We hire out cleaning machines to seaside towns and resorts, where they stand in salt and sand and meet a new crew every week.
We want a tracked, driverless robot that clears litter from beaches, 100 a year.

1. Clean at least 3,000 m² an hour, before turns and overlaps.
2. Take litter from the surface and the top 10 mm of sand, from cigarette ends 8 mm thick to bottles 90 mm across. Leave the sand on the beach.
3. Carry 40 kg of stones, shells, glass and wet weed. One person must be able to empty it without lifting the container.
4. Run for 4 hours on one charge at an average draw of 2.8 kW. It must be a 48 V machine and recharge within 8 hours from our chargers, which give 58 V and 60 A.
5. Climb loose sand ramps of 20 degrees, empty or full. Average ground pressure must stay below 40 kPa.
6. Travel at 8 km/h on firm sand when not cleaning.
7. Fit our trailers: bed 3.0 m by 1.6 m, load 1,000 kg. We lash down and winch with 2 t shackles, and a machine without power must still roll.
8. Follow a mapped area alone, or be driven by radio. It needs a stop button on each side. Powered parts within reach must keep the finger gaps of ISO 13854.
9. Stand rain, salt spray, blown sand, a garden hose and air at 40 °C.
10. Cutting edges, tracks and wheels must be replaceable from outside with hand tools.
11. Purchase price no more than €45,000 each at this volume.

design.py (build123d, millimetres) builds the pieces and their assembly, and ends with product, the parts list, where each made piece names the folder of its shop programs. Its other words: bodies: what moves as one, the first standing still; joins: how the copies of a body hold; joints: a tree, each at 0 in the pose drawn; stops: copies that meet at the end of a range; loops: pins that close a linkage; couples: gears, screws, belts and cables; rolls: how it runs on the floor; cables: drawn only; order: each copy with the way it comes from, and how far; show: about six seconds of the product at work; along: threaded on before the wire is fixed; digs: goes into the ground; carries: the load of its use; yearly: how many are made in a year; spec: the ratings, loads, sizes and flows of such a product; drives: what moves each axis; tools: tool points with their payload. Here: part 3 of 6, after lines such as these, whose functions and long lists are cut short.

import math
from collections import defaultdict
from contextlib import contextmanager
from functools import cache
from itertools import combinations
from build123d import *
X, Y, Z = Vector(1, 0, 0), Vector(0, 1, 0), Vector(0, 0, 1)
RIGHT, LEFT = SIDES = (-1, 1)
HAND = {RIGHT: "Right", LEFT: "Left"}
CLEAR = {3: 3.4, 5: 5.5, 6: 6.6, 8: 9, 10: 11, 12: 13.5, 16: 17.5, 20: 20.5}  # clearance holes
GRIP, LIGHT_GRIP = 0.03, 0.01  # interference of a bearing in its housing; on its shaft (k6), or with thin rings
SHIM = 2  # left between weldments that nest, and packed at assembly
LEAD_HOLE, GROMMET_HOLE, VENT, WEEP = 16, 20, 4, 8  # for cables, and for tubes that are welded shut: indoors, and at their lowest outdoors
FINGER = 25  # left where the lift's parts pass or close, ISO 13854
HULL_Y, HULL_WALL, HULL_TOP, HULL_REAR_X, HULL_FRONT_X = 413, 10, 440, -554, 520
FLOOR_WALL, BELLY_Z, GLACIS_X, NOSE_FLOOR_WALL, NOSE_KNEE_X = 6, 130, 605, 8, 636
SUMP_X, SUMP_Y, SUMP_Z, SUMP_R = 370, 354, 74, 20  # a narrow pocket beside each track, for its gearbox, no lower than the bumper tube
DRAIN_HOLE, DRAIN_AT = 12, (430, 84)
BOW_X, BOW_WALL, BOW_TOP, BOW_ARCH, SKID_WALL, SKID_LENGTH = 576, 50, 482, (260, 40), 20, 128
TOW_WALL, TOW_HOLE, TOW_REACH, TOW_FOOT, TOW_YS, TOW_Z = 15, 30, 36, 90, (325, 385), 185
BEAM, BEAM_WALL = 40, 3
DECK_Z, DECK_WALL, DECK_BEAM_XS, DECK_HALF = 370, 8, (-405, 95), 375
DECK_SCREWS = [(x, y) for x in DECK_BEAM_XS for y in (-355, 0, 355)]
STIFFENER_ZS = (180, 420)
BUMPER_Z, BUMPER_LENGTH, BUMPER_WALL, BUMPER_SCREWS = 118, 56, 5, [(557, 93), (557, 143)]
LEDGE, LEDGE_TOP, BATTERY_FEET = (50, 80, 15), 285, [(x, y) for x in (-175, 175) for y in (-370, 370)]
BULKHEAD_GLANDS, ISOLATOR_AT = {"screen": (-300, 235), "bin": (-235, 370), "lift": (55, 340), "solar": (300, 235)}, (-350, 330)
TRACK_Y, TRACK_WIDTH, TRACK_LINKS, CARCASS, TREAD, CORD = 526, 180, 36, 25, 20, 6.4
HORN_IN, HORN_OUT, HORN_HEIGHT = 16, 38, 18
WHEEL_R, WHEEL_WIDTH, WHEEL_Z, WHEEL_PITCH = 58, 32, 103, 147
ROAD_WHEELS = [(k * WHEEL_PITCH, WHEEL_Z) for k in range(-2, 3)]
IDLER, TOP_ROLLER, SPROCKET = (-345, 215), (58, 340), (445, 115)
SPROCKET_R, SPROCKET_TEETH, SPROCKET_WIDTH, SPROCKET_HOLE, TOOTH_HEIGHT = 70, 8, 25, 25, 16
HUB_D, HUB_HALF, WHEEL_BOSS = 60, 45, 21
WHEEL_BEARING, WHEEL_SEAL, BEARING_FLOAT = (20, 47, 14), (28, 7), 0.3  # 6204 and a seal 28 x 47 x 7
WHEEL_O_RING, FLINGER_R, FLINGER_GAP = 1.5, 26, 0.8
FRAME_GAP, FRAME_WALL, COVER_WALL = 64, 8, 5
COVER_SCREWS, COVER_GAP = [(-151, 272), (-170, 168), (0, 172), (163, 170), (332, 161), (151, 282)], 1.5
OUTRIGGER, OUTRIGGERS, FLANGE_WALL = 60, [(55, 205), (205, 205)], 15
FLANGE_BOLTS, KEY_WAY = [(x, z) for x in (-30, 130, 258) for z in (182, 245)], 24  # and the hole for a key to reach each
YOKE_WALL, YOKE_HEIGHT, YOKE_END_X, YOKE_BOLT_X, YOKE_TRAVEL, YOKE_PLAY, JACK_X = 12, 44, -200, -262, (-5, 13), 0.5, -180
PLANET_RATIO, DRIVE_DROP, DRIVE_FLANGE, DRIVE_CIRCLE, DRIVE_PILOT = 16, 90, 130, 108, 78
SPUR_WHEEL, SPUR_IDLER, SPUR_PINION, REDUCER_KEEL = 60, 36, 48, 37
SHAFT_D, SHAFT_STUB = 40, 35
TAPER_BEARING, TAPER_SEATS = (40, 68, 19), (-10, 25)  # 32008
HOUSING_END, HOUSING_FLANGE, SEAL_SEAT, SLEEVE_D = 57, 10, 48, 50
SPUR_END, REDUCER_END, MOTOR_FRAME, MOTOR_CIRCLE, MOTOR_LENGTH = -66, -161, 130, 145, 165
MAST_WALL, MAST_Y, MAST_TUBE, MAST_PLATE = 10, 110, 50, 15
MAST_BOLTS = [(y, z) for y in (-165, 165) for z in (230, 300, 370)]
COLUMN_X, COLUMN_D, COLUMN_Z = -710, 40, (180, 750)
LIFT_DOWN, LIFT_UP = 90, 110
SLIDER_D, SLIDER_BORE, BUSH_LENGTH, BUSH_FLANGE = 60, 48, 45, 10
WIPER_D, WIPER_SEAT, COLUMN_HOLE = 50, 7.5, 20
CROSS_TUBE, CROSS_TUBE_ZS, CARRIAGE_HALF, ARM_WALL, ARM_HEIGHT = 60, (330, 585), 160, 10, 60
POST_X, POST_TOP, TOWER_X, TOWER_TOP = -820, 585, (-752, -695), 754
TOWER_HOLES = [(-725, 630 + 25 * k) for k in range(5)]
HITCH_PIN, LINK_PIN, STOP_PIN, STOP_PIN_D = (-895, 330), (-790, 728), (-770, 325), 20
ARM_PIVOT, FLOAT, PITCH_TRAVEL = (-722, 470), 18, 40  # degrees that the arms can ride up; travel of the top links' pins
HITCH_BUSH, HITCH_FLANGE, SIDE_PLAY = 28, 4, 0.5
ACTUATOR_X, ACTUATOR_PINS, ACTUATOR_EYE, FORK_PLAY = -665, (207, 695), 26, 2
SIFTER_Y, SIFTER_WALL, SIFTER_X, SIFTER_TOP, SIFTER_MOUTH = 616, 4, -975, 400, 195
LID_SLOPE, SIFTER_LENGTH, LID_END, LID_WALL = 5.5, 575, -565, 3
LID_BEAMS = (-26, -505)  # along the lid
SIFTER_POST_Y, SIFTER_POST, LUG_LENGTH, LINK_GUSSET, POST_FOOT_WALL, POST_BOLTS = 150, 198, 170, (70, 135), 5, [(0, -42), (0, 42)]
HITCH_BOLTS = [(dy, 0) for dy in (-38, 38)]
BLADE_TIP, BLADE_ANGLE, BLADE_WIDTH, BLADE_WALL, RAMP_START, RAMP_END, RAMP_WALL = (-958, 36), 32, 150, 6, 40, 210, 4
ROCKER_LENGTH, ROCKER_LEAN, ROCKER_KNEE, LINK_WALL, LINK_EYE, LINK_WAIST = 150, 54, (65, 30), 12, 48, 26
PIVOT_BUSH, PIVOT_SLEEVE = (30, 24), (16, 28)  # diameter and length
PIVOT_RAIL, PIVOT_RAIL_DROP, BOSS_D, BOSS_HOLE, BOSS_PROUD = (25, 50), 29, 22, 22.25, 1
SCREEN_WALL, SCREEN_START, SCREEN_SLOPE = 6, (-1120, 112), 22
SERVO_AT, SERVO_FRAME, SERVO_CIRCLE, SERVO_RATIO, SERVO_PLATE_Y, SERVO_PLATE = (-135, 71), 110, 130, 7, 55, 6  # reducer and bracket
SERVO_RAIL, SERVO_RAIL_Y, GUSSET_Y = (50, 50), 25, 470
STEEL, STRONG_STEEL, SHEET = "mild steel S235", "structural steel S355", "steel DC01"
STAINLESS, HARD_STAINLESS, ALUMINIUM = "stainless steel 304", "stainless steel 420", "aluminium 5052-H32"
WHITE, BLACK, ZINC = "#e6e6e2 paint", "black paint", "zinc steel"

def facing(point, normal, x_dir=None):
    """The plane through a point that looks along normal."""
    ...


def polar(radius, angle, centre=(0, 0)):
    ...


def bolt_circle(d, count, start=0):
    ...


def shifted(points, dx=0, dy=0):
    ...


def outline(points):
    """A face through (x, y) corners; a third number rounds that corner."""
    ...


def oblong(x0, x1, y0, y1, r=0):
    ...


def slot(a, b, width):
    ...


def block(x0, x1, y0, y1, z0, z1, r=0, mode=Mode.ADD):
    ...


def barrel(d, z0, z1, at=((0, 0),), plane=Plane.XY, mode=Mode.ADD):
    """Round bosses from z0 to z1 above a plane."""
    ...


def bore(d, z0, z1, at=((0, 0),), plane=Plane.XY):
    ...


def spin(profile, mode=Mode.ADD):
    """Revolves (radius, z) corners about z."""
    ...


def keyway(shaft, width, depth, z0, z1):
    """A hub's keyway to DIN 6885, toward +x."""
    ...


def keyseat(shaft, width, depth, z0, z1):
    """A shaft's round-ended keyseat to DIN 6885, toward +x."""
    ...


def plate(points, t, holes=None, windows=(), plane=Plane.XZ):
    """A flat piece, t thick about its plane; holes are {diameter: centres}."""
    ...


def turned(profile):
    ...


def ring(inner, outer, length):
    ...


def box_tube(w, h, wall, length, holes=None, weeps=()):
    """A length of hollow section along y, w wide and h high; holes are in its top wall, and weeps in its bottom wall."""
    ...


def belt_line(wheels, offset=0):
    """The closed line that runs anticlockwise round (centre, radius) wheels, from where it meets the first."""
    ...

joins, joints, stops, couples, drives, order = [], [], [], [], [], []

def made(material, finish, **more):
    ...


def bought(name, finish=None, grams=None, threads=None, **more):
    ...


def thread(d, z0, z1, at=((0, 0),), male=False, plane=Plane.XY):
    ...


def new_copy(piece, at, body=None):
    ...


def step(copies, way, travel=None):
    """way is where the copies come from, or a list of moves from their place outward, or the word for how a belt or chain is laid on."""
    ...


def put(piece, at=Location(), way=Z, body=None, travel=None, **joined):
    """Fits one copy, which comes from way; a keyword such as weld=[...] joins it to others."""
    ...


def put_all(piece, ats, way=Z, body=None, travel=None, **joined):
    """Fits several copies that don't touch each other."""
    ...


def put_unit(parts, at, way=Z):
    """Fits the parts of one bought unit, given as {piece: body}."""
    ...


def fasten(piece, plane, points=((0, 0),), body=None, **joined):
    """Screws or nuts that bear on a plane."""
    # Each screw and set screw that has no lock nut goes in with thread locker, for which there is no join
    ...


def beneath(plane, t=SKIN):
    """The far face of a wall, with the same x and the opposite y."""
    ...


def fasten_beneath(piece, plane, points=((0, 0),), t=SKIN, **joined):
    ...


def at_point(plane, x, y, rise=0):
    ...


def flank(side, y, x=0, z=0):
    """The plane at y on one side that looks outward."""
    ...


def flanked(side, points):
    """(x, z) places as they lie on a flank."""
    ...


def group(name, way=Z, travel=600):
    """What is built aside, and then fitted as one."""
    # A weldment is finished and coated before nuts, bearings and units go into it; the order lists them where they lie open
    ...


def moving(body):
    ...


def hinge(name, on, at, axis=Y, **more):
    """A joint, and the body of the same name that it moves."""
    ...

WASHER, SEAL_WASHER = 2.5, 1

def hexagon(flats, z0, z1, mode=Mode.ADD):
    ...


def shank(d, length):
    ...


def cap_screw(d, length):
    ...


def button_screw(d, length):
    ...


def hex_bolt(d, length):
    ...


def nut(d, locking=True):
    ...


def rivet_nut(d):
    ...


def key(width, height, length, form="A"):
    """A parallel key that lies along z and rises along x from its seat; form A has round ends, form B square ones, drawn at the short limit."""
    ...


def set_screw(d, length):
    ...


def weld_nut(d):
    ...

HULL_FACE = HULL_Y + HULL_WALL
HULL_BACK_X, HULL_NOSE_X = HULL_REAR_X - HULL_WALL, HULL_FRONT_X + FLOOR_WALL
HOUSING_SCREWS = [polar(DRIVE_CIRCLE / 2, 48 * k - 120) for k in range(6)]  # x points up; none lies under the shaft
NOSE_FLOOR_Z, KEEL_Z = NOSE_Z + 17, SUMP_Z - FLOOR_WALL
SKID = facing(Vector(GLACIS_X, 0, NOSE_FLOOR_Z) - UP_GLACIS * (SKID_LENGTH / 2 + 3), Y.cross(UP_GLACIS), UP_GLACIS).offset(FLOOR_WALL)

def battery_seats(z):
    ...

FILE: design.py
def fit_hull():
    floor = put("Hull floor")
    walls = [put("Hull side", Pos(0, side * (HULL_Y + HULL_WALL / 2)), Y * side, weld=[floor]) for side in SIDES]
    rear = put("Hull rear wall", Pos(HULL_REAR_X - HULL_WALL / 2, 0), -X, weld=[floor, *walls])
    sumps = []
    for side, wall in zip(SIDES, walls):
        cheek = put("Sump side", Pos(0, side * (SUMP_Y - FLOOR_WALL / 2)), X, weld=[floor])
        sumps += [cheek, put("Sump band", Pos(0, side * (SUMP_Y + HULL_Y) / 2), -Z, weld=[floor, cheek, wall])]
    nose = put("Nose floor", way=X, weld=[floor, *walls, *sumps])
    put("Bow wall", Pos(BOW_X + BOW_WALL / 2, 0), weld=[nose, *walls])
    skid = put("Bow skid", SKID.offset(SKID_WALL / 2), SKID.z_dir, weld=[floor])
    put_all("Tow eye", [at_point(SKID, -10, side * TOW_YS[0], SKID_WALL) for side in SIDES], SKID.z_dir, weld=[skid])
    put_all("Tow eye", [facing((HULL_BACK_X, side * TOW_YS[1], TOW_Z), -X, Z) for side in SIDES], -X, weld=[rear])
    for side, wall in zip(SIDES, walls):
        fasten_beneath(weld_nut(12), flank(side, HULL_FACE), flanked(side, FLANGE_BOLTS), HULL_WALL, weld=[wall])
    for at in battery_seats(LEDGE_TOP - LEDGE[2] / 2):
        put("Battery rail", at, weld=[walls[at.position.Y > 0]])
    put_all("Rear stiffener", [Pos(HULL_REAR_X + BEAM / 2, 0, z) for z in STIFFENER_ZS], X, weld=[rear, *walls])
    for beam, x in zip(put_all("Deck beam", [Pos(x, 0, DECK_Z - BEAM / 2) for x in DECK_BEAM_XS], weld=walls), DECK_BEAM_XS):
        fasten(rivet_nut(6), Plane.XY.offset(DECK_Z), [p for p in DECK_SCREWS if p[0] == x], crimp=[beam])
    for side in SIDES:
        put("Drain valve", flank(side, SUMP_Y, *DRAIN_AT), Y * -side)
        put("Bumper tube", facing((HULL_NOSE_X + BUMPER_LENGTH / 2, side * (HULL_Y - 25), BUMPER_Z), Y * side, Z * side), X)
        fasten(cap_screw(10, 30), flank(side, HULL_FACE), flanked(side, BUMPER_SCREWS))
        put_all(nut(10), [beneath(flank(side, HULL_FACE, *p), HULL_WALL + BUMPER_WALL) for p in BUMPER_SCREWS], [Y * (-side * 17), X * 60])


# ---------------------------------------------------------------- track units

BELT_WHEELS = [(SPROCKET, SPROCKET_R), (TOP_ROLLER, WHEEL_R), (IDLER, WHEEL_R), (ROAD_WHEELS[0], WHEEL_R)]
FIXED_HUBS = [*ROAD_WHEELS, TOP_ROLLER]
FRAME_HALF = FRAME_GAP / 2 + FRAME_WALL
YOKE_SLOT = [(YOKE_BOLT_X + travel, IDLER[1]) for travel in YOKE_TRAVEL]
YOKE_HOLES = [(YOKE_BOLT_X + k * (YOKE_TRAVEL[1] - YOKE_TRAVEL[0]), IDLER[1]) for k in range(2)]  # the second takes over as the belt stretches
YOKE_HALF = FRAME_GAP / 2 - YOKE_PLAY
BEARING_END = HUB_HALF - WHEEL_SEAL[1] - 1
BEARING_START, HUB_SEAT = BEARING_END - WHEEL_BEARING[2], WHEEL_BEARING[1] + 0.01
WHEEL_O_RING_SEAT = 2
IRON = "#575046 paint"

@bought("rubber track 180 x 60 x 36, steel-corded", "#262624 rubber", 21000, material="rubber NR")
def make_track_belt():
    cord, half = belt_line(BELT_WHEELS, CORD), TRACK_WIDTH / 2
    pitch = cord.length / TRACK_LINKS

    def link(k):
        """x runs along the belt and z into its loop, from the inner face."""
        point, along = cord.position_at(k / TRACK_LINKS % 1), cord.tangent_at(k / TRACK_LINKS % 1)
        inward = Z.cross(along)
        return Plane((point.X + inward.X * CORD, 0, point.Y + inward.Y * CORD), (along.X, 0, along.Y), (inward.X, 0, inward.Y)).location

    def groove(y0, y1):
        return Solid.extrude(Plane.XZ.offset(-y0) * outline([(-9, -CARCASS), (9, -CARCASS), (17, -CARCASS - TREAD - 2), (-17, -CARCASS - TREAD - 2)]), Y * (y1 - y0))

    horn = Solid.extrude(Plane.XZ * outline([(-11, -3), (11, -3), (6, HORN_HEIGHT), (-6, HORN_HEIGHT)]), Y * (HORN_OUT - HORN_IN))
    window = Solid.make_box(pitch - 24, SPROCKET_WIDTH + 4, CARCASS + 4, Plane((12 - pitch / 2, -SPROCKET_WIDTH / 2 - 2, -CARCASS + 2)))
    with BuildPart() as part:
        extrude(Plane.XZ * Face(belt_line(BELT_WHEELS, CARCASS + TREAD), [belt_line(BELT_WHEELS)]), half, both=True)
        add([link(k + stagger) * groove(*span) for k in range(TRACK_LINKS) for stagger, span in ((0, (-half, -2)), (0.5, (2, half)))], mode=Mode.SUBTRACT)
        add([link(k) * window for k in range(TRACK_LINKS)], mode=Mode.SUBTRACT)
        add([link(k + 0.5) * Pos(0, y) * horn for k in range(TRACK_LINKS) for y in (HORN_IN, -HORN_OUT)])
    return part.part


@made(STEEL, BLACK)
def make_track_frame():
    """The hubs are welded into its saddles; a window lets a spanner to the jack screw, and holes a key to the flange's screws"""
    low = WHEEL_Z + 9
    corners = [(-330, low), (345, low), (345, 190, 10), (104, 330), (12, 330), (-232, 256), (-284, 250, 6), (-284, 172), (-322, 130, 6)]
    windows = [outline(oblong(x - OUTRIGGER / 2 - 0.2, x + OUTRIGGER / 2 + 0.2, z - OUTRIGGER / 2 - 0.2, z + OUTRIGGER / 2 + 0.2, 6)) for x, z in OUTRIGGERS]
    windows.append(outline(oblong(JACK_X + 18, JACK_X + 80, IDLER[1] - 32, IDLER[1] + 32, 10)))
    return plate(corners, FRAME_WALL, {HUB_D + 0.1: FIXED_HUBS, 6: COVER_SCREWS, KEY_WAY: FLANGE_BOLTS}, [*windows, slot(*YOKE_SLOT, CLEAR[12])])


@made(STEEL, WHITE)
def make_track_cover():
    """Clears the wheels, so that it comes off for the tensioner."""
    tip = IDLER[0] + WHEEL_R + COVER_GAP
    ear = [(-234, IDLER[1] - 28), (tip, IDLER[1] - 28, 28), (tip, IDLER[1] + 28, 28), (-234, IDLER[1] + 28)]
    corners = [(-234, 264), (0, 334), (116, 331), (364, 203, 25), (364, 150), (357, 146), (357, 120), (-95, 122), (-182, 150), (-234, 150), *ear]
    return plate(corners, COVER_WALL, {2 * (WHEEL_R + COVER_GAP): FIXED_HUBS[1:], CLEAR[6]: COVER_SCREWS}, [slot(*YOKE_SLOT, CLEAR[12])])


@made(STEEL, BLACK)
def make_outrigger():
    return box_tube(OUTRIGGER, OUTRIGGER, 4, TRACK_Y + FRAME_HALF - HULL_FACE - FLANGE_WALL)


@made(STEEL, BLACK)
def make_track_flange():
    return plate([(-50, 165, 8), (278, 165, 8), (278, 262, 14), (-50, 262, 8)], FLANGE_WALL, {CLEAR[12]: FLANGE_BOLTS, 20: OUTRIGGERS})


@made(STRONG_STEEL, BLACK)
def make_wheel_hub():
    """Two H7 seats, in which the bearings' outer rings float, and a seal outside each"""
    r, floor = HUB_SEAT / 2, BEARING_START - BEARING_FLOAT / 2
    half = [(20, floor), (r, floor), (r, HUB_HALF - 0.8), (r + 0.8, HUB_HALF), (HUB_D / 2 - 1, HUB_HALF), (HUB_D / 2, HUB_HALF - 1)]
    return turned(half + [(x, -z) for x, z in half[::-1]])


WHEEL_BALLS = "sealed ball bearing 6204-2RS C3, 20 x 47 x 14"


@bought(WHEEL_BALLS, "steel", 70, material="bearing steel 100Cr6")
def make_wheel_bearing_outer():
    return ring(29.2, *WHEEL_BEARING[1:])


@bought(WHEEL_BALLS, "steel", 36, material="bearing steel 100Cr6")
def make_wheel_bearing_inner():
    return ring(WHEEL_BEARING[0], 28.6, WHEEL_BEARING[2])


@bought("triple-lip mud seal 28 x 47 x 7, packed with grease", "black rubber", 14, material="rubber NBR")
def make_wheel_seal():
    r, outer, width = WHEEL_SEAL[0] / 2, WHEEL_BEARING[1] / 2 + 0.12, WHEEL_SEAL[1]
    lips = [(r + 0.4, width), (r - 0.5, 6), (r + 0.4, 4.8), (r - 0.5, 3.5), (r + 0.4, 2.2), (r - 0.5, 1)]
    return turned([(r + 0.4, 0), (r + 3, 0), (r + 3, 4.5), (outer - 2.5, 4.5), (outer - 2.5, 0), (outer, 0), (outer, width), *lips])


@made(HARD_STAINLESS, "stainless steel")
def make_wheel_sleeve():
    """Hardened and plunge ground for the seal's lips; an O-ring in its recess, squeezed by a fifth, shuts the way along the axle"""
    inner, outer, length = WHEEL_BEARING[0] / 2 + 0.05, WHEEL_SEAL[0] / 2, HUB_HALF - BEARING_END
    recess = WHEEL_BEARING[0] / 2 + 0.8 * WHEEL_O_RING
    return turned([(recess, 0), (outer - 0.5, 0), (outer, 1), (outer, length), (inner, length), (inner, WHEEL_O_RING_SEAT), (recess, WHEEL_O_RING_SEAT)])


@bought(f"ORING {WHEEL_BEARING[0]}x{WHEEL_O_RING}", "black rubber", material="rubber NBR")
def make_axle_o_ring():
    with BuildPart() as part:
        Torus((WHEEL_BEARING[0] + WHEEL_O_RING) / 2, WHEEL_O_RING / 2)
    return part.part


AXLE_COLLAR, AXLE_SEAT_END, AXLE_HALF = 26, HUB_HALF + WHEEL_BOSS - 5, HUB_HALF + WHEEL_BOSS + 20
AXLE_THREAD = (AXLE_SEAT_END + 4, AXLE_HALF)


@made("steel C45", ZINC, threads=[t for way in (-1, 1) for t in thread(16, way * AXLE_THREAD[0], way * AXLE_THREAD[1], male=True)])
def make_wheel_axle():
    """Its nuts clamp wheel, sleeve and inner ring against the middle"""
    r = WHEEL_BEARING[0] / 2
    half = [(AXLE_COLLAR / 2, BEARING_START), (r + LIGHT_GRIP / 2, BEARING_START), (r + LIGHT_GRIP / 2, BEARING_END), (r - 0.02, BEARING_END + 0.5), (r - 0.02, AXLE_SEAT_END - 0.8), (r - 0.8, AXLE_SEAT_END),
            (6.5, AXLE_SEAT_END), (6.5, AXLE_THREAD[0]), (8, AXLE_THREAD[0]), (8, AXLE_HALF - 1.5), (6.5, AXLE_HALF), (0, AXLE_HALF)]
    return turned(half + [(x, -z) for x, z in half[::-1]])


WHEEL_NOSE, WHEEL_WEB, WHEEL_SPOKES = 2, 8, 3
WHEEL_DISH = [(51, WHEEL_NOSE + WHEEL_WIDTH), (49.5, WHEEL_NOSE + WHEEL_WEB, 3), (21, WHEEL_NOSE + WHEEL_WEB, 3), (20, WHEEL_BOSS)]


def wheel_openings(z0, z1, draft=0):
    """The windows between the spokes."""
    def window(z):
        grow = (z - WHEEL_NOSE - WHEEL_WEB / 2) * math.tan(math.radians(draft))
        a, b, near, far = 27 - grow, 44 + grow, 36 + math.degrees(grow / 27), 42 + math.degrees(grow / 44)
        points = [polar(a, -near), polar(b, -far), polar(b, 0), polar(b, far), polar(a, near), polar(a, 0)]
        face = Face(Wire([Edge.make_line(*points[:2]), Edge.make_three_point_arc(*points[1:4]), Edge.make_line(*points[3:5]), Edge.make_three_point_arc(points[4], points[5], points[0])]))
        return Pos(0, 0, z) * face.fillet_2d(5 + grow, face.vertices())
    opening = Solid.make_loft([window(z).outer_wire() for z in (z0, z1)], ruled=True) if draft else Solid.extrude(window(z0), Z * (z1 - z0))
    return [Rot(0, 0, 360 * k / WHEEL_SPOKES) * opening for k in range(WHEEL_SPOKES)]


def track_wheel(spoked):
    """Its back covers the seal but for a narrow gap, and flings the sand off."""
    back, front, r = WHEEL_NOSE, WHEEL_NOSE + WHEEL_WIDTH, WHEEL_BEARING[0] / 2
    with BuildPart() as part:
        spin([(r, 0.5), (r + 0.5, 0), (14, 0), (14, FLINGER_GAP), (FLINGER_R, FLINGER_GAP), (FLINGER_R, back), (WHEEL_R - 1, back), (WHEEL_R, back + 1), (WHEEL_R, front - 1), (WHEEL_R - 1, front),
              *WHEEL_DISH, (r, WHEEL_BOSS)])
        if spoked:
            add(wheel_openings(0, back + WHEEL_WEB + 4), mode=Mode.SUBTRACT)
    return part.part


@made("ductile iron", IRON)
def make_road_wheel():
    return track_wheel(spoked=True)


@made("ductile iron", IRON)
def make_top_roller():
    return track_wheel(spoked=False)


@made(STEEL, BLACK)
def make_yoke_arm():
    """Carries the idler's hub, and slides between the frame plates"""
    x, z = IDLER
    corners = [(x + 13, z - 33), (x + 50, z - 33, 6), (x + 62, z - YOKE_HEIGHT / 2), (YOKE_END_X, z - YOKE_HEIGHT / 2)]
    return plate(corners + [(c[0], 2 * z - c[1], *c[2:]) for c in corners[::-1]], YOKE_WALL, {HUB_D + 0.1: [IDLER], 12: YOKE_HOLES})


@made(STEEL, BLACK)
def make_yoke_end():
    return plate(oblong(YOKE_WALL - YOKE_HALF, YOKE_HALF - YOKE_WALL, -YOKE_HEIGHT / 2, YOKE_HEIGHT / 2), 12, plane=Plane.YZ)


@made(STEEL, BLACK)
def make_yoke_guide():
    return plate(oblong(-25, 25, -FRAME_GAP / 2, FRAME_GAP / 2), 6, plane=Plane.XY)


@made(STEEL, BLACK, threads=thread(16, -7.5, 7.5, plane=Plane.YZ))
def make_jack_plate():
    return plate(oblong(-FRAME_GAP / 2, FRAME_GAP / 2, -26, 26), 15, {16: [(0, 0)]}, plane=Plane.YZ)


def fit_wheels(side, place, hub, name):
    """Bearings, seals, axle and two wheels in one hub."""
    x, z = place
    body = hinge(f"{HAND[side].lower()} {name}", "tractor", (x, side * TRACK_Y, z))
    middle = flank(side, TRACK_Y, x, z)
    axle = put("Wheel axle", middle, middle.z_dir, body)
    for end in (middle, beneath(middle, 0)):
        _, inner = put_unit({"Wheel bearing outer": None, "Wheel bearing inner": body}, end.offset(BEARING_START), end.z_dir)
        joins.append([inner, axle, "press"])
        put("Wheel seal", end.offset(HUB_HALF - WHEEL_SEAL[1]), end.z_dir, press=[hub])
        put("Axle o ring", end.offset(BEARING_END + WHEEL_O_RING_SEAT / 2), end.z_dir, body)
        put("Wheel sleeve", end.offset(BEARING_END), end.z_dir, body)
        wheel = put("Top roller" if place == TOP_ROLLER else "Road wheel", end.offset(HUB_HALF).location * Rot(0, 0, x), end.z_dir, body)
        fasten(nut(16), end.offset(HUB_HALF + WHEEL_BOSS), body=body)
    return body, wheel


def fit_track_unit(side):
    hand, y = HAND[side].lower(), side * TRACK_Y
    with group(f"{hand} track unit", Y * side):
        flange = put("Track flange", Pos(0, side * (HULL_FACE + FLANGE_WALL / 2)))
        reach = (TRACK_Y + FRAME_HALF + HULL_FACE + FLANGE_WALL) / 2
        tubes = put_all("Outrigger", [Pos(x, side * reach, z) for x, z in OUTRIGGERS], Y * side, weld=[flange])
        frames = [put("Track frame", Pos(0, y + way * (FRAME_HALF - FRAME_WALL / 2)), Y * side, weld=tubes) for way in (-side, side)]
        hubs = put_all("Wheel hub", [flank(side, TRACK_Y, *p) for p in ROAD_WHEELS], -Z, weld=frames) + [put("Wheel hub", flank(side, TRACK_Y, *TOP_ROLLER), weld=frames)]
        put("Jack plate", Pos(JACK_X + 7.5, y, IDLER[1]), weld=frames)
        put_all("Yoke guide", [Pos(YOKE_BOLT_X + 14, y, IDLER[1] + way * (YOKE_HEIGHT / 2 + YOKE_PLAY + 3)) for way in (-1, 1)], -X, weld=frames)
        with group(f"{hand} idler yoke", -X):
            idler_hub = put("Wheel hub", flank(side, TRACK_Y, *IDLER))
            arms = put_all("Yoke arm", [Pos(0, y + way * (YOKE_HALF - YOKE_WALL / 2)) for way in (-1, 1)], X, weld=[idler_hub])
            put("Yoke end", Pos(YOKE_END_X - 6, y, IDLER[1]), X, weld=arms)
        fasten(nut(16, False), facing((JACK_X + 15, y, IDLER[1]), X))
        fasten(hex_bolt(16, 80), facing((YOKE_END_X + 80, y, IDLER[1]), X))
        names = [f"road wheel {k + 1}" for k in range(len(ROAD_WHEELS))] + ["top roller", "idler"]
        wheels = [fit_wheels(side, place, hub, name) for place, hub, name in zip([*FIXED_HUBS, IDLER], [*hubs, idler_hub], names)]
    fasten(cap_screw(12, 40), flank(side, HULL_FACE + FLANGE_WALL), flanked(side, FLANGE_BOLTS))
    return wheels


def fit_track_cover(side):
    """Goes on once the jack screw has tensioned the belt; the bolt through its ear clamps the yoke."""
    cover = flank(side, TRACK_Y + FRAME_HALF + COVER_WALL)
    put("Track cover", Pos(0, side * (TRACK_Y + FRAME_HALF + COVER_WALL / 2)), Y * side)
    fasten(button_screw(6, 12), cover, flanked(side, COVER_SCREWS))
    fasten("Washer", cover, flanked(side, YOKE_HOLES[:1]))
    fasten(hex_bolt(12, 30), cover.offset(WASHER), flanked(side, YOKE_HOLES[:1]))


# ---------------------------------------------------------------- sprockets, and the track drives behind them

SPROCKET_START = TRACK_Y - HULL_FACE - SPROCKET_WIDTH / 2
SPROCKET_END = SPROCKET_START + SPROCKET_WIDTH
SHAFT_END, STUB_END, STUB_KEY = SPROCKET_END - 1, -62, (-60, -20)
SPROCKET_KEY = (SPROCKET_START - 6, SHAFT_END + 8)  # open at the end, for a key that bears over its whole length
SLEEVE_START = TAPER_SEATS[1] + TAPER_BEARING[2]
MOTOR_SCREWS = bolt_circle(MOTOR_CIRCLE, 4, 45)
CAP_WALL, O_RING, O_RING_SEAT = 16, 2, 2.6


@made("alloy steel 42CrMo4", BLACK)
def make_sprocket(keyed=True):
    tooth = [(SPROCKET_R - 4, -13), (SPROCKET_R + TOOTH_HEIGHT, -6, 4), (SPROCKET_R + TOOTH_HEIGHT, 6, 4), (SPROCKET_R - 4, 13)]
    with BuildPart() as part:
        with BuildSketch():
            Circle(SPROCKET_R)
            with PolarLocations(0, SPROCKET_TEETH):
                add(outline(tooth))
            with PolarLocations(45, 4, 45):
                Circle(SPROCKET_HOLE / 2, mode=Mode.SUBTRACT)
            Circle(SHAFT_D / 2, mode=Mode.SUBTRACT)
        extrude(amount=SPROCKET_WIDTH)
        if keyed:
            keyway(SHAFT_D, 12, 3.3, 0, SPROCKET_WIDTH)
    return part.part


@made("alloy steel 42CrMo4", "steel")
def make_sprocket_shaft():
    r, stub, collar = SHAFT_D / 2, SHAFT_STUB / 2 - 0.02, TAPER_SEATS[0]
    with BuildPart() as part:
        spin([(0, STUB_END), (stub - 1, STUB_END), (stub, STUB_END + 1), (stub, collar - 8), (24, collar - 8), (24, collar), (r + LIGHT_GRIP / 2, collar), (r + LIGHT_GRIP / 2, SLEEVE_START),
              (r - 0.02, SLEEVE_START + 1), (r - 0.02, SHAFT_END - 1), (r - 1, SHAFT_END), (6, SHAFT_END), (6, SHAFT_END - 26), (5.1, SHAFT_END - 26), (5.1, SHAFT_END - 32), (0, SHAFT_END - 35)])
        keyseat(SHAFT_STUB, 10, 5, *STUB_KEY)
        keyseat(SHAFT_D, 12, 5, *SPROCKET_KEY)
    return part.part


@made(STEEL, BLACK)
def make_shaft_housing(flatted=True):
    """Its flange is flatted level with the keel."""
    seat, (inner, outer), width = (TAPER_BEARING[1] - GRIP) / 2, TAPER_SEATS, TAPER_BEARING[2]
    start = -HULL_WALL - 4
    with BuildPart() as part:
        spin([(seat + 1, start), (DRIVE_PILOT / 2 - 1, start), (DRIVE_PILOT / 2 - 0.03, start + 1), (DRIVE_PILOT / 2 - 0.03, 0), (DRIVE_FLANGE / 2, 0), (DRIVE_FLANGE / 2, HOUSING_FLANGE),
              (43, HOUSING_FLANGE), (43, HOUSING_END - 1), (42, HOUSING_END), (seat + 1, HOUSING_END), (seat, HOUSING_END - 1), (seat, outer), (30, outer), (30, inner + width), (seat, inner + width), (seat, start + 1)])
        bore(CLEAR[8], 0, HOUSING_FLANGE, HOUSING_SCREWS)
        if flatted:
            block(-DRIVE_FLANGE, KEEL_Z - SPROCKET[1], -DRIVE_FLANGE, DRIVE_FLANGE, 0, HOUSING_FLANGE, mode=Mode.SUBTRACT)
    return part.part


TAPER = "tapered roller bearing 32008, 40 x 68 x 19"


@bought(TAPER, "steel", 110, material="bearing steel 100Cr6")
def make_taper_cup():
    return turned([(28.2, 0), (34, 0), (34, TAPER_BEARING[2]), (31.7, TAPER_BEARING[2])])


@bought(TAPER, "steel", 170, material="bearing steel 100Cr6")
def make_taper_cone():
    return turned([(20, 0), (28.1, 0), (31.6, TAPER_BEARING[2]), (20, TAPER_BEARING[2])])


@made("steel C45", "steel")
def make_cone_spacer():
    return ring(SHAFT_D + 0.5, 48, TAPER_SEATS[1] - TAPER_SEATS[0] - TAPER_BEARING[2])


@made(HARD_STAINLESS, "stainless steel")
def make_seal_sleeve():
    """The seal runs on it; an O-ring in its recess, squeezed by a fifth, shuts the way along the shaft."""
    length, inner, recess = SPROCKET_START - SLEEVE_START, SHAFT_D / 2 + 0.1, SHAFT_D / 2 + 0.8 * O_RING
    return turned([(recess, 0), (SLEEVE_D / 2 - 1, 0), (SLEEVE_D / 2, 2), (SLEEVE_D / 2, length), (inner, length), (inner, O_RING_SEAT), (recess, O_RING_SEAT)])


@bought(f"ORING {SHAFT_D}x{O_RING}", "black rubber", material="rubber NBR")
def make_sleeve_o_ring():
    with BuildPart() as part:
        Torus((SHAFT_D + O_RING) / 2, O_RING / 2)
    return part.part


@bought("double-lip shaft seal 50 x 68 x 8", "black rubber", 30, material="rubber NBR")
def make_shaft_seal():
    return turned([(25.4, 0), (28, 0), (28, 5), (31, 5), (31, 0), (34.12, 0), (34.12, 8), (25.4, 8), (24.7, 6.5), (25.4, 4), (24.7, 1.5)])


@made("steel C45", ZINC)
def make_sprocket_cap():
    return turned([(CLEAR[12] / 2, 0), (25, 0), (25, 6), (21, CAP_WALL), (CLEAR[12] / 2, CAP_WALL)])


REDUCER = "offset planetary gearbox 130, 20:1 (two planetary stages 16:1, spur stage 1.25:1 through an idler at 90 centres), hollow output 35, 300 N m"
SUN_SCREW, SPUR_FACE, INPUT = REDUCER_END + 22, (-61, -30), [(DRIVE_DROP, 0)]  # the screw bears on the motor's key
IDLER_RISE, OUTPUT_HUB = (SPUR_WHEEL + SPUR_IDLER) / 2, 50


@bought(REDUCER, "#606468 paint", 9400, thread(8, -HULL_WALL, -HULL_WALL - 18, HOUSING_SCREWS) + thread(8, REDUCER_END, REDUCER_END + 18, shifted(MOTOR_SCREWS, DRIVE_DROP)))
def make_reducer_case():
    """Its spur stage raises the motor above the hull's floor, and is slim under the output; x points up."""
    half = MOTOR_FRAME / 2
    with BuildPart() as part:
        extrude(Pos(0, 0, SPUR_END) * outline([(-REDUCER_KEEL, -half, 20), (DRIVE_DROP + half, -half, half), (DRIVE_DROP + half, half, half), (-REDUCER_KEEL, half, 20)]), -HULL_WALL - SPUR_END, dir=Z)
        barrel(MOTOR_FRAME - 10, REDUCER_END + 22, SPUR_END, INPUT)
        block(DRIVE_DROP - half, DRIVE_DROP + half, -half, half, REDUCER_END, REDUCER_END + 22, 10)
        bore(DRIVE_PILOT, -HULL_WALL - 4.5, -HULL_WALL)
        bore(OUTPUT_HUB + 0.2, SPUR_END + 2, -HULL_WALL)
        for d, x in ((SPUR_WHEEL, 0), (SPUR_IDLER, IDLER_RISE), (SPUR_PINION, DRIVE_DROP)):
            bore(d + 5, SPUR_FACE[0] - 0.2, SPUR_FACE[1] + 0.2, [(x, 0)])
        barrel(16, SPUR_FACE[0] - 0.2, SPUR_FACE[1] + 0.2, [(IDLER_RISE, 0)])
        bore(54.2, REDUCER_END, SPUR_FACE[0], INPUT)
        bore(96, REDUCER_END + 36, REDUCER_END + 62, INPUT)
        bore(110.05, REDUCER_END, REDUCER_END + 6, INPUT)
        bore(8, -HULL_WALL - 18, -HULL_WALL, HOUSING_SCREWS)
        bore(8, REDUCER_END, REDUCER_END + 18, shifted(MOTOR_SCREWS, DRIVE_DROP))
        bore(10, DRIVE_DROP, DRIVE_DROP + half, [(0, SUN_SCREW)], Plane.YZ)
    return part.part


@bought(REDUCER, "steel", 450)
def make_reducer_wheel():
    with BuildPart() as part:
        barrel(OUTPUT_HUB, SPUR_END + 2.2, -18.5)
        barrel(SPUR_WHEEL - 0.5, *SPUR_FACE)
        bore(SHAFT_STUB, SPUR_END, -18.5)
        keyway(SHAFT_STUB, 10, 3.3, SPUR_END, -18.5)
    return part.part


@bought(REDUCER, "steel", 200)
def make_reducer_idler():
    with BuildPart() as part:
        barrel(SPUR_IDLER - 0.5, *SPUR_FACE)
        bore(16.1, *SPUR_FACE)
    return part.part


@bought(REDUCER, "steel", 2400)
def make_reducer_carrier():
    with BuildPart() as part:
        barrel(SPUR_PINION - 0.5, *SPUR_FACE)
        barrel(54, REDUCER_END + 61.8, SPUR_FACE[0])
        barrel(95, REDUCER_END + 54, REDUCER_END + 61.8)
        barrel(34, REDUCER_END + 38, REDUCER_END + 54, bolt_circle(59, 3))
    return part.part


@bought(REDUCER, "steel", 600, thread(6, 13.8, 27, [(0, SUN_SCREW)], plane=Plane.YZ))
def make_reducer_sun():
    with BuildPart() as part:
        barrel(54, REDUCER_END + 7, REDUCER_END + 35.8)
        barrel(24, REDUCER_END + 35.8, REDUCER_END + 53)
        bore(22, REDUCER_END, REDUCER_END + 34)
        keyway(22, 6, 2.8, REDUCER_END, REDUCER_END + 34)
        bore(6, 0, 27, [(0, SUN_SCREW)], Plane.YZ)
    return part.part


MOTOR = "brushless interior-magnet servo motor 130, 48 V 3 kW, 9.5 N m to 3000 rpm, 3 kW on to 6250 rpm by field weakening, IP65, with 24 V 20 N m spring brake with hand release, and 2500-line encoder"
MOTOR_BRAKE, MOTOR_ENCODER, STIRRUP_AT, STIRRUP_REACH = MOTOR_LENGTH + 45, MOTOR_LENGTH + 78, 20, 90
STIRRUP_EYE, STIRRUP_TURN, BOWDEN = 84, 30, 6  # the cable's radius on the stirrup, degrees that the brake is turned off the plugs, and the cable's sheath


def servo_frame(frame, z0, z1, notch):
    a, b = frame / 2, frame / 2 - notch
    corners = [(a, b), (b, a)]
    extrude(Pos(0, 0, z0) * outline([polar(math.hypot(*c), math.degrees(math.atan2(c[1], c[0])) + 90 * k) for k in range(4) for c in corners]), z1 - z0, dir=Z)


@bought(MOTOR, "black paint", 9800)
def make_motor_stator():
    half = MOTOR_FRAME / 2
    with BuildPart() as part:
        block(-half, half, -half, half, -13, 0, 10)
        servo_frame(MOTOR_FRAME, -MOTOR_LENGTH, -13, 40)
        barrel(110, 0, 5)
        block(half, half + 22, -30, 30, -MOTOR_LENGTH + 10, -MOTOR_LENGTH + 60)
        bore(25.1, -MOTOR_LENGTH, 5)
        bore(71, -MOTOR_LENGTH + 20, -25)
        bore(CLEAR[8], -13, 0, MOTOR_SCREWS)
    return part.part


@bought(MOTOR, "steel", 3400)
def make_motor_rotor():
    with BuildPart() as part:
        spin([(0, 33), (10, 33), (11, 32), (11, 6), (12.5, 6), (12.5, -25.2), (35, -25.2), (35, 20.2 - MOTOR_LENGTH), (12.5, 20.2 - MOTOR_LENGTH), (12.5, -MOTOR_BRAKE), (4, -MOTOR_BRAKE), (4, 12 - MOTOR_ENCODER), (0, 12 - MOTOR_ENCODER)])
        block(8, 13.5, -3, 3, 9, 31)
    return part.part


@bought(MOTOR, "#606468 paint", 2300)
def make_motor_brake():
    """A Bowden cable, its sheath clamped in the fixed arm, pulls the stirrup along the motor's axis, which lifts the armature off the disc."""
    # The stirrup moves 3, and is drawn as one with the brake
    z = -MOTOR_LENGTH - STIRRUP_AT
    with BuildPart() as part:
        barrel(120, -MOTOR_BRAKE, -MOTOR_LENGTH)
        add((Pos(0, 0, z - 7) * ring(122, 128, 14)).split(Plane.YZ.offset(-7), Keep.TOP))
        barrel(10, -65, 65, [(0, z)], Plane.XZ)
        barrel(12, 62, STIRRUP_REACH, [(0, z)], Plane.YZ)
        block(50, STIRRUP_EYE + 10, -10, 10, -MOTOR_BRAKE, 6 - MOTOR_BRAKE, 4)
        bore(BOWDEN, -MOTOR_BRAKE, 6 - MOTOR_BRAKE, [(STIRRUP_EYE, 0)])
        bore(26, -MOTOR_BRAKE, -MOTOR_LENGTH)
    return part.part


@bought(MOTOR, "black plastic", 250)
def make_motor_encoder():
    with BuildPart() as part:
        spin([(0, -MOTOR_ENCODER), (42, -MOTOR_ENCODER, 6), (44, -MOTOR_BRAKE), (13, -MOTOR_BRAKE), (13, -MOTOR_BRAKE - 2), (4.5, -MOTOR_BRAKE - 2), (4.5, 11 - MOTOR_ENCODER), (0, 11 - MOTOR_ENCODER)])
        barrel(16, 40, 54, [(0, -MOTOR_BRAKE - 16)], Plane.YZ)
    return part.part


def fit_drive(side):
    hand, centre = HAND[side].lower(), (SPROCKET[0], side * TRACK_Y, SPROCKET[1])
    axis = facing((SPROCKET[0], side * HULL_FACE, SPROCKET[1]), Y * side, Z)
    raised = at_point(axis, DRIVE_DROP, 0)
    flange = facing(raised.offset(REDUCER_END).origin, axis.z_dir, -X)  # the motor's plugs point to the rear
    drive = hinge(f"{hand} drive", "tractor", centre)
    carrier, rotor = (hinge(f"{hand} {name}", "tractor", raised.offset(z).origin) for name, z in (("carrier", SPUR_END), ("rotor", REDUCER_END - 80)))
    idler = hinge(f"{hand} idler gear", "tractor", axis.from_local_coords((IDLER_RISE, 0, sum(SPUR_FACE) / 2)))
    with group(f"{hand} gear motor"):
        reducer = [new_copy("Reducer case", axis), new_copy("Reducer wheel", axis, drive), new_copy("Reducer idler", at_point(axis, IDLER_RISE, 0), idler),
                   new_copy("Reducer carrier", raised, carrier), new_copy("Reducer sun", raised, rotor)]
        step(reducer, Z)
        motor = [new_copy("Motor stator", flange), new_copy("Motor rotor", raised.offset(REDUCER_END), rotor), new_copy("Motor brake", flange.location * Rot(0, 0, STIRRUP_TURN)), new_copy("Motor encoder", flange)]
        step(motor, -axis.z_dir)
        fasten_beneath(cap_screw(8, 25), flange, MOTOR_SCREWS, 13)
        put(set_screw(6, 12), facing(raised.from_local_coords((25.5, 0, SUN_SCREW)), Z), body=rotor, travel=60)
    stages = [(idler, drive, -SPUR_WHEEL / SPUR_IDLER), (carrier, idler, -SPUR_IDLER / SPUR_PINION), (rotor, carrier, PLANET_RATIO)]
    couples.extend({"follows": fast, "drive": slow, "ratio": ratio, "between": [reducer[k + 1], reducer[k]], "unit": True} for k, (fast, slow, ratio) in enumerate(stages, 1))
    with group(f"{hand} sprocket unit", axis.z_dir):
        housing = put("Shaft housing", axis)
        seats = (beneath(axis.offset(TAPER_SEATS[0] + TAPER_BEARING[2]), 0), axis.offset(TAPER_SEATS[1]))
        bearings = [put_unit({"Taper cup": None, "Taper cone": drive}, seats[0], -axis.z_dir)]
        with moving(drive):
            shaft = put("Sprocket shaft", axis, -axis.z_dir)
            put("Cone spacer", axis.offset(TAPER_SEATS[0] + TAPER_BEARING[2]), axis.z_dir)
            bearings.append(put_unit({"Taper cup": "tractor", "Taper cone": None}, seats[1], axis.z_dir))
            put("Shaft seal", axis.offset(SEAL_SEAT), axis.z_dir, "tractor", press=[housing])
            put("Sleeve o ring", axis.offset(SLEEVE_START + O_RING_SEAT / 2), axis.z_dir)
            put("Seal sleeve", axis.offset(SLEEVE_START), axis.z_dir)
            put(key(10, 8, 40), at_point(axis, SHAFT_STUB / 2 - 5, 0, STUB_KEY[0]))
        joins.extend(pair for cup, cone in bearings for pair in ([cup, housing, "press"], [cone, shaft, "press"]))
    fasten(cap_screw(8, 30), axis.offset(HOUSING_FLANGE), HOUSING_SCREWS)
    with moving(drive):
        put(key(12, 8, 25, "B"), at_point(axis, SHAFT_D / 2 - 5, 0, SPROCKET_START + 0.1))
        sprocket = put("Sprocket", axis.offset(SPROCKET_START), axis.z_dir)
        put("Sprocket cap", axis.offset(SPROCKET_END), axis.z_dir)
        fasten(hex_bolt(12, 40), axis.offset(SPROCKET_END + CAP_WALL))
    return drive, sprocket, motor


# ---------------------------------------------------------------- lift

MAST_X = HULL_BACK_X - MAST_WALL
MAST_END_X = COLUMN_X - 28
SLIDER_Z = (COLUMN_Z[0] + FINGER + LIFT_DOWN + BUSH_FLANGE, COLUMN_Z[1] - FINGER - LIFT_UP - BUSH_FLANGE)
CROSS_X, POST_FOOT = COLUMN_X - SLIDER_D / 2 - CROSS_TUBE / 2, CROSS_TUBE_ZS[0] - CROSS_TUBE / 2
LUG_WALL, ROD_END_WIDTH, LINK_WASHER = 8, 25, 3
TOWER_FACE = CARRIAGE_HALF + ARM_WALL
ARM_Y, HITCH_BUSH_END = TOWER_FACE + SIDE_PLAY + ARM_WALL / 2, ARM_WALL + 2 * SIDE_PLAY + HITCH_FLANGE
BRONZE = "phosphor bronze"


@made(STEEL, WHITE)
def make_mast_plate():
    """Bolts to the hull's rear wall"""
    return plate(oblong(-185, 185, COLUMN_Z[0] - MAST_PLATE, 400, 8), MAST_WALL, {CLEAR[12]: MAST_BOLTS, 36: [BULKHEAD_GLANDS["lift"]]}, plane=Plane.YZ)


@made(STEEL, WHITE)
def make_mast_foot():
    return plate(oblong(MAST_END_X, MAST_X, FINGER - CARRIAGE_HALF, CARRIAGE_HALF - FINGER, 4), MAST_PLATE, {COLUMN_HOLE: [(COLUMN_X, side * MAST_Y) for side in SIDES]}, plane=Plane.XY)


@made(STEEL, WHITE)
def make_mast_upright():
    length = COLUMN_Z[1] - COLUMN_Z[0]
    return box_tube(MAST_TUBE, MAST_TUBE, 4, length, weeps=[WEEP - length / 2])


@made(STEEL, WHITE)
def make_mast_head():
    return plate(oblong(MAST_END_X, MAST_X + 4, -MAST_TUBE / 2, MAST_TUBE / 2, 4), MAST_PLATE, {COLUMN_HOLE: [(COLUMN_X, 0)]}, plane=Plane.XY)


@made(STEEL, WHITE)
def make_foot_lug():
    x, top = ACTUATOR_X, ACTUATOR_PINS[0] + 16
    return plate([(x - 24, COLUMN_Z[0]), (x + 24, COLUMN_Z[0]), (x + 18, top, 12), (x - 18, top, 12)], LUG_WALL, {12.3: [(x, ACTUATOR_PINS[0])]})


@made("hardened shaft steel", "chrome")
def make_lift_column():
    """Sold ground and chromed; both ends are tapped M16. The carriage aligns it in the mast's wide holes before its bolts are tightened."""
    half = (COLUMN_Z[1] - COLUMN_Z[0] - SHIM) / 2
    end = [(0, half - 42), (7, half - 38), (7, half - 30), (8, half - 30), (8, half), (COLUMN_D / 2 - 1, half), (COLUMN_D / 2, half - 1)]
    return turned(end + [(r, -z) for r, z in end[::-1]])


@bought("shim rings DIN 988, 17 x 35, stacked to about 2", "steel", material=STEEL)
def make_column_shim():
    return ring(17, 35, SHIM)


@bought("ISO7089 M16", ZINC)
def make_column_washer():
    return ring(17, 30, 3)


@made(STRONG_STEEL, WHITE)
def make_slide_tube():
    """The room between its bushes is filled with grease."""
    half = (SLIDER_Z[1] - SLIDER_Z[0]) / 2
    end = [(SLIDER_BORE / 2 - 2, half - BUSH_LENGTH - 2), (SLIDER_BORE / 2, half - BUSH_LENGTH - 2), (SLIDER_BORE / 2, half - 0.8), (SLIDER_BORE / 2 + 0.8, half), (SLIDER_D / 2, half)]
    with BuildPart() as part:
        spin(end + [(r, -z) for r, z in end[::-1]])
        bore(6, 0, SLIDER_D, plane=Plane.YZ)
    return part.part


@bought("grease nipple DIN 71412 A, M6", ZINC, threads=thread(6, 0, -6, male=True), material=STEEL)
def make_grease_nipple():
    with BuildPart() as part:
        hexagon(7, 0, 3)
        spin([(0, -6), (3, -6), (3, 3), (2, 5), (3.2, 8, 1.5), (2, 10), (0, 10)])
    return part.part

@made(BRONZE, "bronze")
def make_slide_bush():
    inner, outer, rim, floor = COLUMN_D / 2 + 0.08, SLIDER_BORE / 2 + 0.03, SLIDER_D / 2 - 1, BUSH_FLANGE - WIPER_SEAT
    return turned([(inner, -BUSH_LENGTH), (outer - 0.8, -BUSH_LENGTH), (outer, 2 - BUSH_LENGTH), (outer, 0), (rim, 0), (rim, BUSH_FLANGE),
                   (WIPER_D / 2 + 0.5, BUSH_FLANGE), (WIPER_D / 2, BUSH_FLANGE - 0.5), (WIPER_D / 2, floor), (inner + 1, floor), (inner, floor - 1)])


@bought("rod wiper 40 x 50 x 5/7 in a steel case", "black rubber", 12, material="rubber NBR")
def make_wiper():
    r, outer = COLUMN_D / 2, WIPER_D / 2 + 0.1
    return turned([(r + 2.5, 0), (outer, 0), (outer, 5), (r + 2, 5), (r - 0.2, 7), (r - 0.2, 6), (r + 2.5, 2)])


@made(STEEL, WHITE)
def make_cross_tube():
    return box_tube(CROSS_TUBE, CROSS_TUBE, 3, 2 * CARRIAGE_HALF, weeps=[side * (CARRIAGE_HALF - 2 * WEEP) for side in SIDES])


@made(STRONG_STEEL, WHITE)
def make_lift_arm():
    """Hinged high on the tower, so that arms and top links aim at a point over the last road wheel. The sifter trails from that point on its own wheels,
    and the tractor's pitching hardly moves the blade."""
    (x, z), (pivot_x, pivot_z), half = HITCH_PIN, ARM_PIVOT, ARM_HEIGHT / 2
    corners = [(x - half, z - half, half - 2), (pivot_x + half, z - half, 3 * half), (pivot_x + half, pivot_z + half, half - 2), (pivot_x - half, pivot_z + half, half - 2),
               (pivot_x - half, z + half, 15), (x - half, z + half, half - 2)]
    return plate(corners, ARM_WALL, {CLEAR[20]: [HITCH_PIN], HITCH_BUSH: [ARM_PIVOT], STOP_PIN_D + 0.1: [STOP_PIN]})


@made(STRONG_STEEL, WHITE)
def make_stop_pin():
    """Welded into the arm; it runs in the tower's curved slot, where no finger reaches"""
    return turned([(0, 0), *shank(STOP_PIN_D, 2 * ARM_WALL)])


@made(STEEL, WHITE)
def make_carriage_post():
    return box_tube(BEAM, BEAM, BEAM_WALL, POST_TOP - POST_FOOT)


@made(STEEL, WHITE)
def make_carriage_crossbar():
    return box_tube(BEAM, BEAM, BEAM_WALL, 2 * CARRIAGE_HALF)


def float_slot(play=0.3):
    """The way of the stop pin, whose ends it meets."""
    radius, start = math.dist(STOP_PIN, ARM_PIVOT), math.degrees(math.atan2(STOP_PIN[1] - ARM_PIVOT[1], STOP_PIN[0] - ARM_PIVOT[0]))
    short = math.degrees(play / radius)
    way = Edge.make_three_point_arc(*(polar(radius, start - angle, ARM_PIVOT) for angle in (short, FLOAT / 2, FLOAT - short)))
    return SlotArc(way, STOP_PIN_D + 2 * play, mode=Mode.PRIVATE)


@made(STRONG_STEEL, WHITE)
def make_tower():
    """The top link's pin is clamped along its slot, which sets the depth of cut."""
    (back, front), low, (x, z), play = TOWER_X, CROSS_TUBE_ZS[1] - CROSS_TUBE / 2 - 3, LINK_PIN, 0.5
    end, neck, heel, knee = x - PITCH_TRAVEL - 22, CROSS_X - CROSS_TUBE / 2 - 3, POST_X - 14, POST_FOOT + 85
    corners = [(front, POST_FOOT - 5, 20), (front, TOWER_TOP, 8), (end, TOWER_TOP, 20), (end, z - 24, 16), (neck, z - 44, 8), (neck, low, 4),
               (back, low, 15), (back, knee, 15), (heel, knee - 10, 4), (heel, POST_FOOT - 5, 4)]
    return plate(corners, ARM_WALL, {14: TOWER_HOLES, CLEAR[20]: [ARM_PIVOT]}, [slot((x - play, z), (x - PITCH_TRAVEL + play, z), 20 + 2 * play), float_slot()])


@made(HARD_STAINLESS, "stainless steel")
def make_hitch_bush():
    """Clamped by its bolt, so that arm and lug bear on it and not on the thread"""
    inner, r, length = 10.1, HITCH_BUSH / 2 - 0.05, ARM_WALL + 2 * SIDE_PLAY
    return turned([(inner, 0), (r - 0.5, 0), (r, 0.5), (r, length), (r + 6, length), (r + 6, length + HITCH_FLANGE), (inner, length + HITCH_FLANGE)])


@made(STEEL, WHITE)
def make_head_lug():
    """Reaches over the actuator's tube."""
    foot, x, z = CROSS_TUBE_ZS[1] + CROSS_TUBE / 2, ACTUATOR_X, ACTUATOR_PINS[1]
    corners = [(CROSS_X - 26, foot), (CROSS_X + 26, foot), (CROSS_X + 36, z - 34, 16), (x + 18, z - 18, 12), (x + 18, z + 18, 12), (CROSS_X - 12, z + 18, 25)]
    return plate(corners, LUG_WALL, {12.3: [(x, z)]})


ACTUATOR = "linear actuator 48 V 200 W, 6 kN at 12 mm/s, 20 mm/s unloaded, stroke 200, self-locking lead screw, potentiometer, adjustable limit switches and sealed hand crank spindle, 2 mm a turn"
ACTUATOR_MOTOR_X, ACTUATOR_TUBE, ACTUATOR_NUT = 55, 345, (180, 210)


@bought(ACTUATOR, "aluminium", 4600)
def make_actuator_case():
    """The lift's end stops lie inside it. A crank on the hexagon at its left raises the sifter of a dead robot."""
    with BuildPart() as part:
        extrude(Plane.XZ * outline([(-15, -15, 14), (15, -15, 14), (15, 20), (-15, 20)]), ACTUATOR_EYE / 2, both=True)
        block(-26, 86, -34, 34, 20, 80, 24)
        barrel(44, 80, ACTUATOR_TUBE)
        barrel(58, 80, 215, [(ACTUATOR_MOTOR_X, 0)])
        extrude(Plane.XZ.offset(-30) * outline(shifted(bolt_circle(10 / math.cos(math.pi / 6), 6), 15, 50)), 14, dir=Y)  # in line with the gap between mast and columns
        bore(25.1, ACTUATOR_NUT[1], ACTUATOR_TUBE)
        bore(34.2, ACTUATOR_NUT[0] - LIFT_DOWN, ACTUATOR_NUT[1] + LIFT_UP)
        bore(12.1, -20, 20, plane=Plane.XZ)
    return part.part


@bought(ACTUATOR, "stainless steel", 1100)
def make_actuator_rod():
    top = ACTUATOR_PINS[1] - ACTUATOR_PINS[0]
    with BuildPart() as part:
        barrel(34, *ACTUATOR_NUT)
        barrel(25, ACTUATOR_NUT[1], top - 14)
        extrude(Plane.XZ * outline([(-15, top - 16), (15, top - 16), (15, top + 15, 14), (-15, top + 15, 14)]), ACTUATOR_EYE / 2, both=True)
        bore(12.1, -20, 20, [(0, top)], Plane.XZ)
    return part.part


@bought("rod end DIN ISO 12240-4 K 20, female M20 x 2.5", ZINC, 340, thread(20, 77, 42))
def make_rod_end():
    with BuildPart() as part:
        barrel(50, -9, 9, plane=Plane.XZ)
        barrel(30, -ROD_END_WIDTH / 2, ROD_END_WIDTH / 2, plane=Plane.XZ)
        spin([(0, 18), (9, 18), (14, 36), (14, 65), (0, 65)])
        hexagon(30, 65, 77)
        bore(20, 42, 77)
        bore(20.1, -13, 13, plane=Plane.XZ)
    return part.part


@bought("ISO7089 M20", ZINC)
def make_link_washer():
    """One each side of the tower's slot; the inner one keeps the rod end's shank clear."""
    return ring(21, 37, LINK_WASHER)


LINK_ROD = 410


@bought(f"ROD M20x{LINK_ROD}", "#b09a50 paint")
def make_link_rod():
    return turned([(0, 0), *shank(20, LINK_ROD)])


def pinned(d, length, plane, grip):
    """A bolt through a joint, with its lock nut."""
    fasten(hex_bolt(d, length), plane, travel=length + 1)
    fasten_beneath(nut(d), plane, t=grip)


def upright(x, y, z):
    """Stands a tube on end."""
    return Pos(x, y, z) * Rot(90, 0, 0)


def fit_lift():
    lug_y = (ACTUATOR_EYE + FORK_PLAY + LUG_WALL) / 2
    with group("mast", -X):
        back = put("Mast plate", Pos(MAST_X + MAST_WALL / 2, 0))
        foot = put("Mast foot", Pos(0, 0, COLUMN_Z[0] - MAST_PLATE / 2), -X, weld=[back])
        put_all("Foot lug", [Pos(0, side * lug_y) for side in SIDES], weld=[foot])
        for side in SIDES:
            post = put("Mast upright", upright(MAST_X - MAST_TUBE / 2, side * MAST_Y, sum(COLUMN_Z) / 2), weld=[back, foot])
            put("Mast head", Pos(0, side * MAST_Y, COLUMN_Z[1] + MAST_PLATE / 2), weld=[post])
    face = facing((MAST_X, 0, 0), -X, -Y)
    fasten(hex_bolt(12, 40), face, MAST_BOLTS)
    fasten_beneath(nut(12), face, MAST_BOLTS, MAST_WALL + HULL_WALL, travel=80)
    actuator = put_unit({"Actuator case": None, "Actuator rod": "carriage"}, Pos(ACTUATOR_X, 0, ACTUATOR_PINS[0]), -X)
    pinned(12, 60, flank(RIGHT, lug_y + LUG_WALL / 2, ACTUATOR_X, ACTUATOR_PINS[0]), 2 * lug_y + LUG_WALL)
    with moving("carriage"):
        with group("carriage", -X):
            tubes = [put("Cross tube", Pos(CROSS_X, 0, CROSS_TUBE_ZS[0]))]
            ats = [Pos(COLUMN_X, side * MAST_Y, sum(SLIDER_Z) / 2) * Rot(0, 0, 45 * side) for side in SIDES]
            sliders = put_all("Slide tube", ats, X, weld=tubes)
            tubes.append(put("Cross tube", Pos(CROSS_X, 0, CROSS_TUBE_ZS[1]), -X, weld=sliders))
            put_all("Head lug", [Pos(0, side * lug_y) for side in SIDES], weld=tubes[1:])
            crossbar = put("Carriage crossbar", Pos(POST_X, 0, POST_TOP + BEAM / 2), -X, weld=tubes[1:])
            for side in SIDES:
                with group(f"{HAND[side].lower()} tower", Y * side):
                    tower = put("Tower", Pos(0, side * (CARRIAGE_HALF + ARM_WALL / 2)), weld=tubes)
                    fasten_beneath(weld_nut(20), flank(side, TOWER_FACE, *ARM_PIVOT), t=ARM_WALL, weld=[tower])
                put("Carriage post", upright(POST_X, side * (CARRIAGE_HALF - BEAM / 2), (POST_TOP + POST_FOOT) / 2), -X, weld=[tower, crossbar])
            for side, slider, at in zip(SIDES, sliders, ats):
                for end in (facing((COLUMN_X, side * MAST_Y, z), way) for z, way in zip(SLIDER_Z, (-Z, Z))):
                    bush = put("Slide bush", end, end.z_dir, press=[slider])
                    put("Wiper", end.offset(BUSH_FLANGE - WIPER_SEAT), end.z_dir, travel=30, press=[bush])
                nipple = Plane(at * Plane.YZ.offset(SLIDER_D / 2).location)
                put("Grease nipple", nipple, nipple.z_dir, travel=20)
                put("Lift column", Pos(COLUMN_X, side * MAST_Y, (sum(COLUMN_Z) - SHIM) / 2), body="tractor", travel=500)
        head = flank(RIGHT, lug_y + LUG_WALL / 2, ACTUATOR_X, ACTUATOR_PINS[1])
        put(hex_bolt(12, 60), head, [Y * -60.2, X * -300])
        fasten_beneath(nut(12), head, t=2 * lug_y + LUG_WALL)
    put_all("Column shim", [Pos(COLUMN_X, side * MAST_Y, COLUMN_Z[1] - SHIM) for side in SIDES], -X)
    for z, way in zip(COLUMN_Z, (-Z, Z)):
        face, spots = facing((COLUMN_X, 0, z), way).offset(MAST_PLATE), [(0, side * MAST_Y) for side in SIDES]
        fasten("Column washer", face, spots)
        fasten(hex_bolt(16, 40), face.offset(3), spots)
    joints.append({"name": "lift", "type": "slide", "on": "tractor", "moves": "carriage", "at": (COLUMN_X, 0, sum(SLIDER_Z) / 2), "axis": Z, "range": [-LIFT_DOWN, LIFT_UP]})
    stops.extend({"joint": "lift", "at": end, "between": actuator} for end in (-LIFT_DOWN, LIFT_UP))
    return actuator


def fit_arms():
    """The right arm's body is named for the float, which both share."""
    for side, tower, name in zip(SIDES, ("Tower-1", "Tower-2"), ("float", "left arm")):
        pivot = flank(side, TOWER_FACE, *ARM_PIVOT)
        hinge(name, "carriage", pivot.offset(SIDE_PLAY + ARM_WALL / 2).origin, **({"range": [0, FLOAT], "after": {"pitch": 0}} if side == RIGHT else {}))
        with group(f"{HAND[side].lower()} lift arm", pivot.z_dir, 200), moving(name):
            arm = put("Lift arm", Pos(0, side * ARM_Y))
            pin = put("Stop pin", flank(side, ARM_Y + ARM_WALL / 2, *STOP_PIN), pivot.z_dir, weld=[arm])
        with moving("carriage"):
            put("Hitch bush", pivot, pivot.z_dir, travel=20)
            fasten(hex_bolt(20, 40), pivot.offset(HITCH_BUSH_END))
        if side == RIGHT:
            stops.extend({"joint": name, "at": angle, "between": [pin, tower]} for angle in (0, FLOAT))


# ---------------------------------------------------------------- sifter frame

def sloped(start, angle, x_way):
    """The plane through (x, z) that rises toward the rear; its x runs forward or back along the slope."""
    s, c = math.sin(math.radians(angle)), math.cos(math.radians(angle))
    return facing((start[0], 0, start[1]), (s, 0, c), X * x_way)


def in_side(plane, x, z=0):
    """A place on a sloped plane, as (x, z) of the side view."""
    point = plane.from_local_coords((x, 0, z))
    return (point.X, point.Z)


LID = sloped((SIFTER_X, SIFTER_TOP), LID_SLOPE, 1)
LID_FACE = LID.offset(LID_WALL)
BLADE = sloped(BLADE_TIP, BLADE_ANGLE, -1)
SCREEN = sloped(SCREEN_START, SCREEN_SLOPE, -1)
SIFTER_FACE, FRONT_X = SIFTER_Y + SIFTER_WALL, SIFTER_X - SIFTER_WALL
SERVO = in_side(LID, *SERVO_AT)
LEVER_Y = SERVO_RAIL_Y + SERVO_RAIL[0] / 2 + BOSS_PROUD + PIVOT_SLEEVE[1] / 2
ROD_Y = LEVER_Y + (LINK_WALL + PIVOT_SLEEVE[1]) / 2
HITCH_Y, LUG_Y = ARM_Y + SIDE_PLAY + ARM_WALL, CARRIAGE_HALF - LINK_WASHER - ROD_END_WIDTH - ARM_WALL / 2
POST_SCREWS = [p for side in SIDES for p in shifted(POST_BOLTS, LID_BEAMS[1], side * SIFTER_POST_Y)]
HITCH_HOLES = [(side * HITCH_Y + dy, HITCH_PIN[1] + dz) for side in SIDES for dy, dz in HITCH_BOLTS]
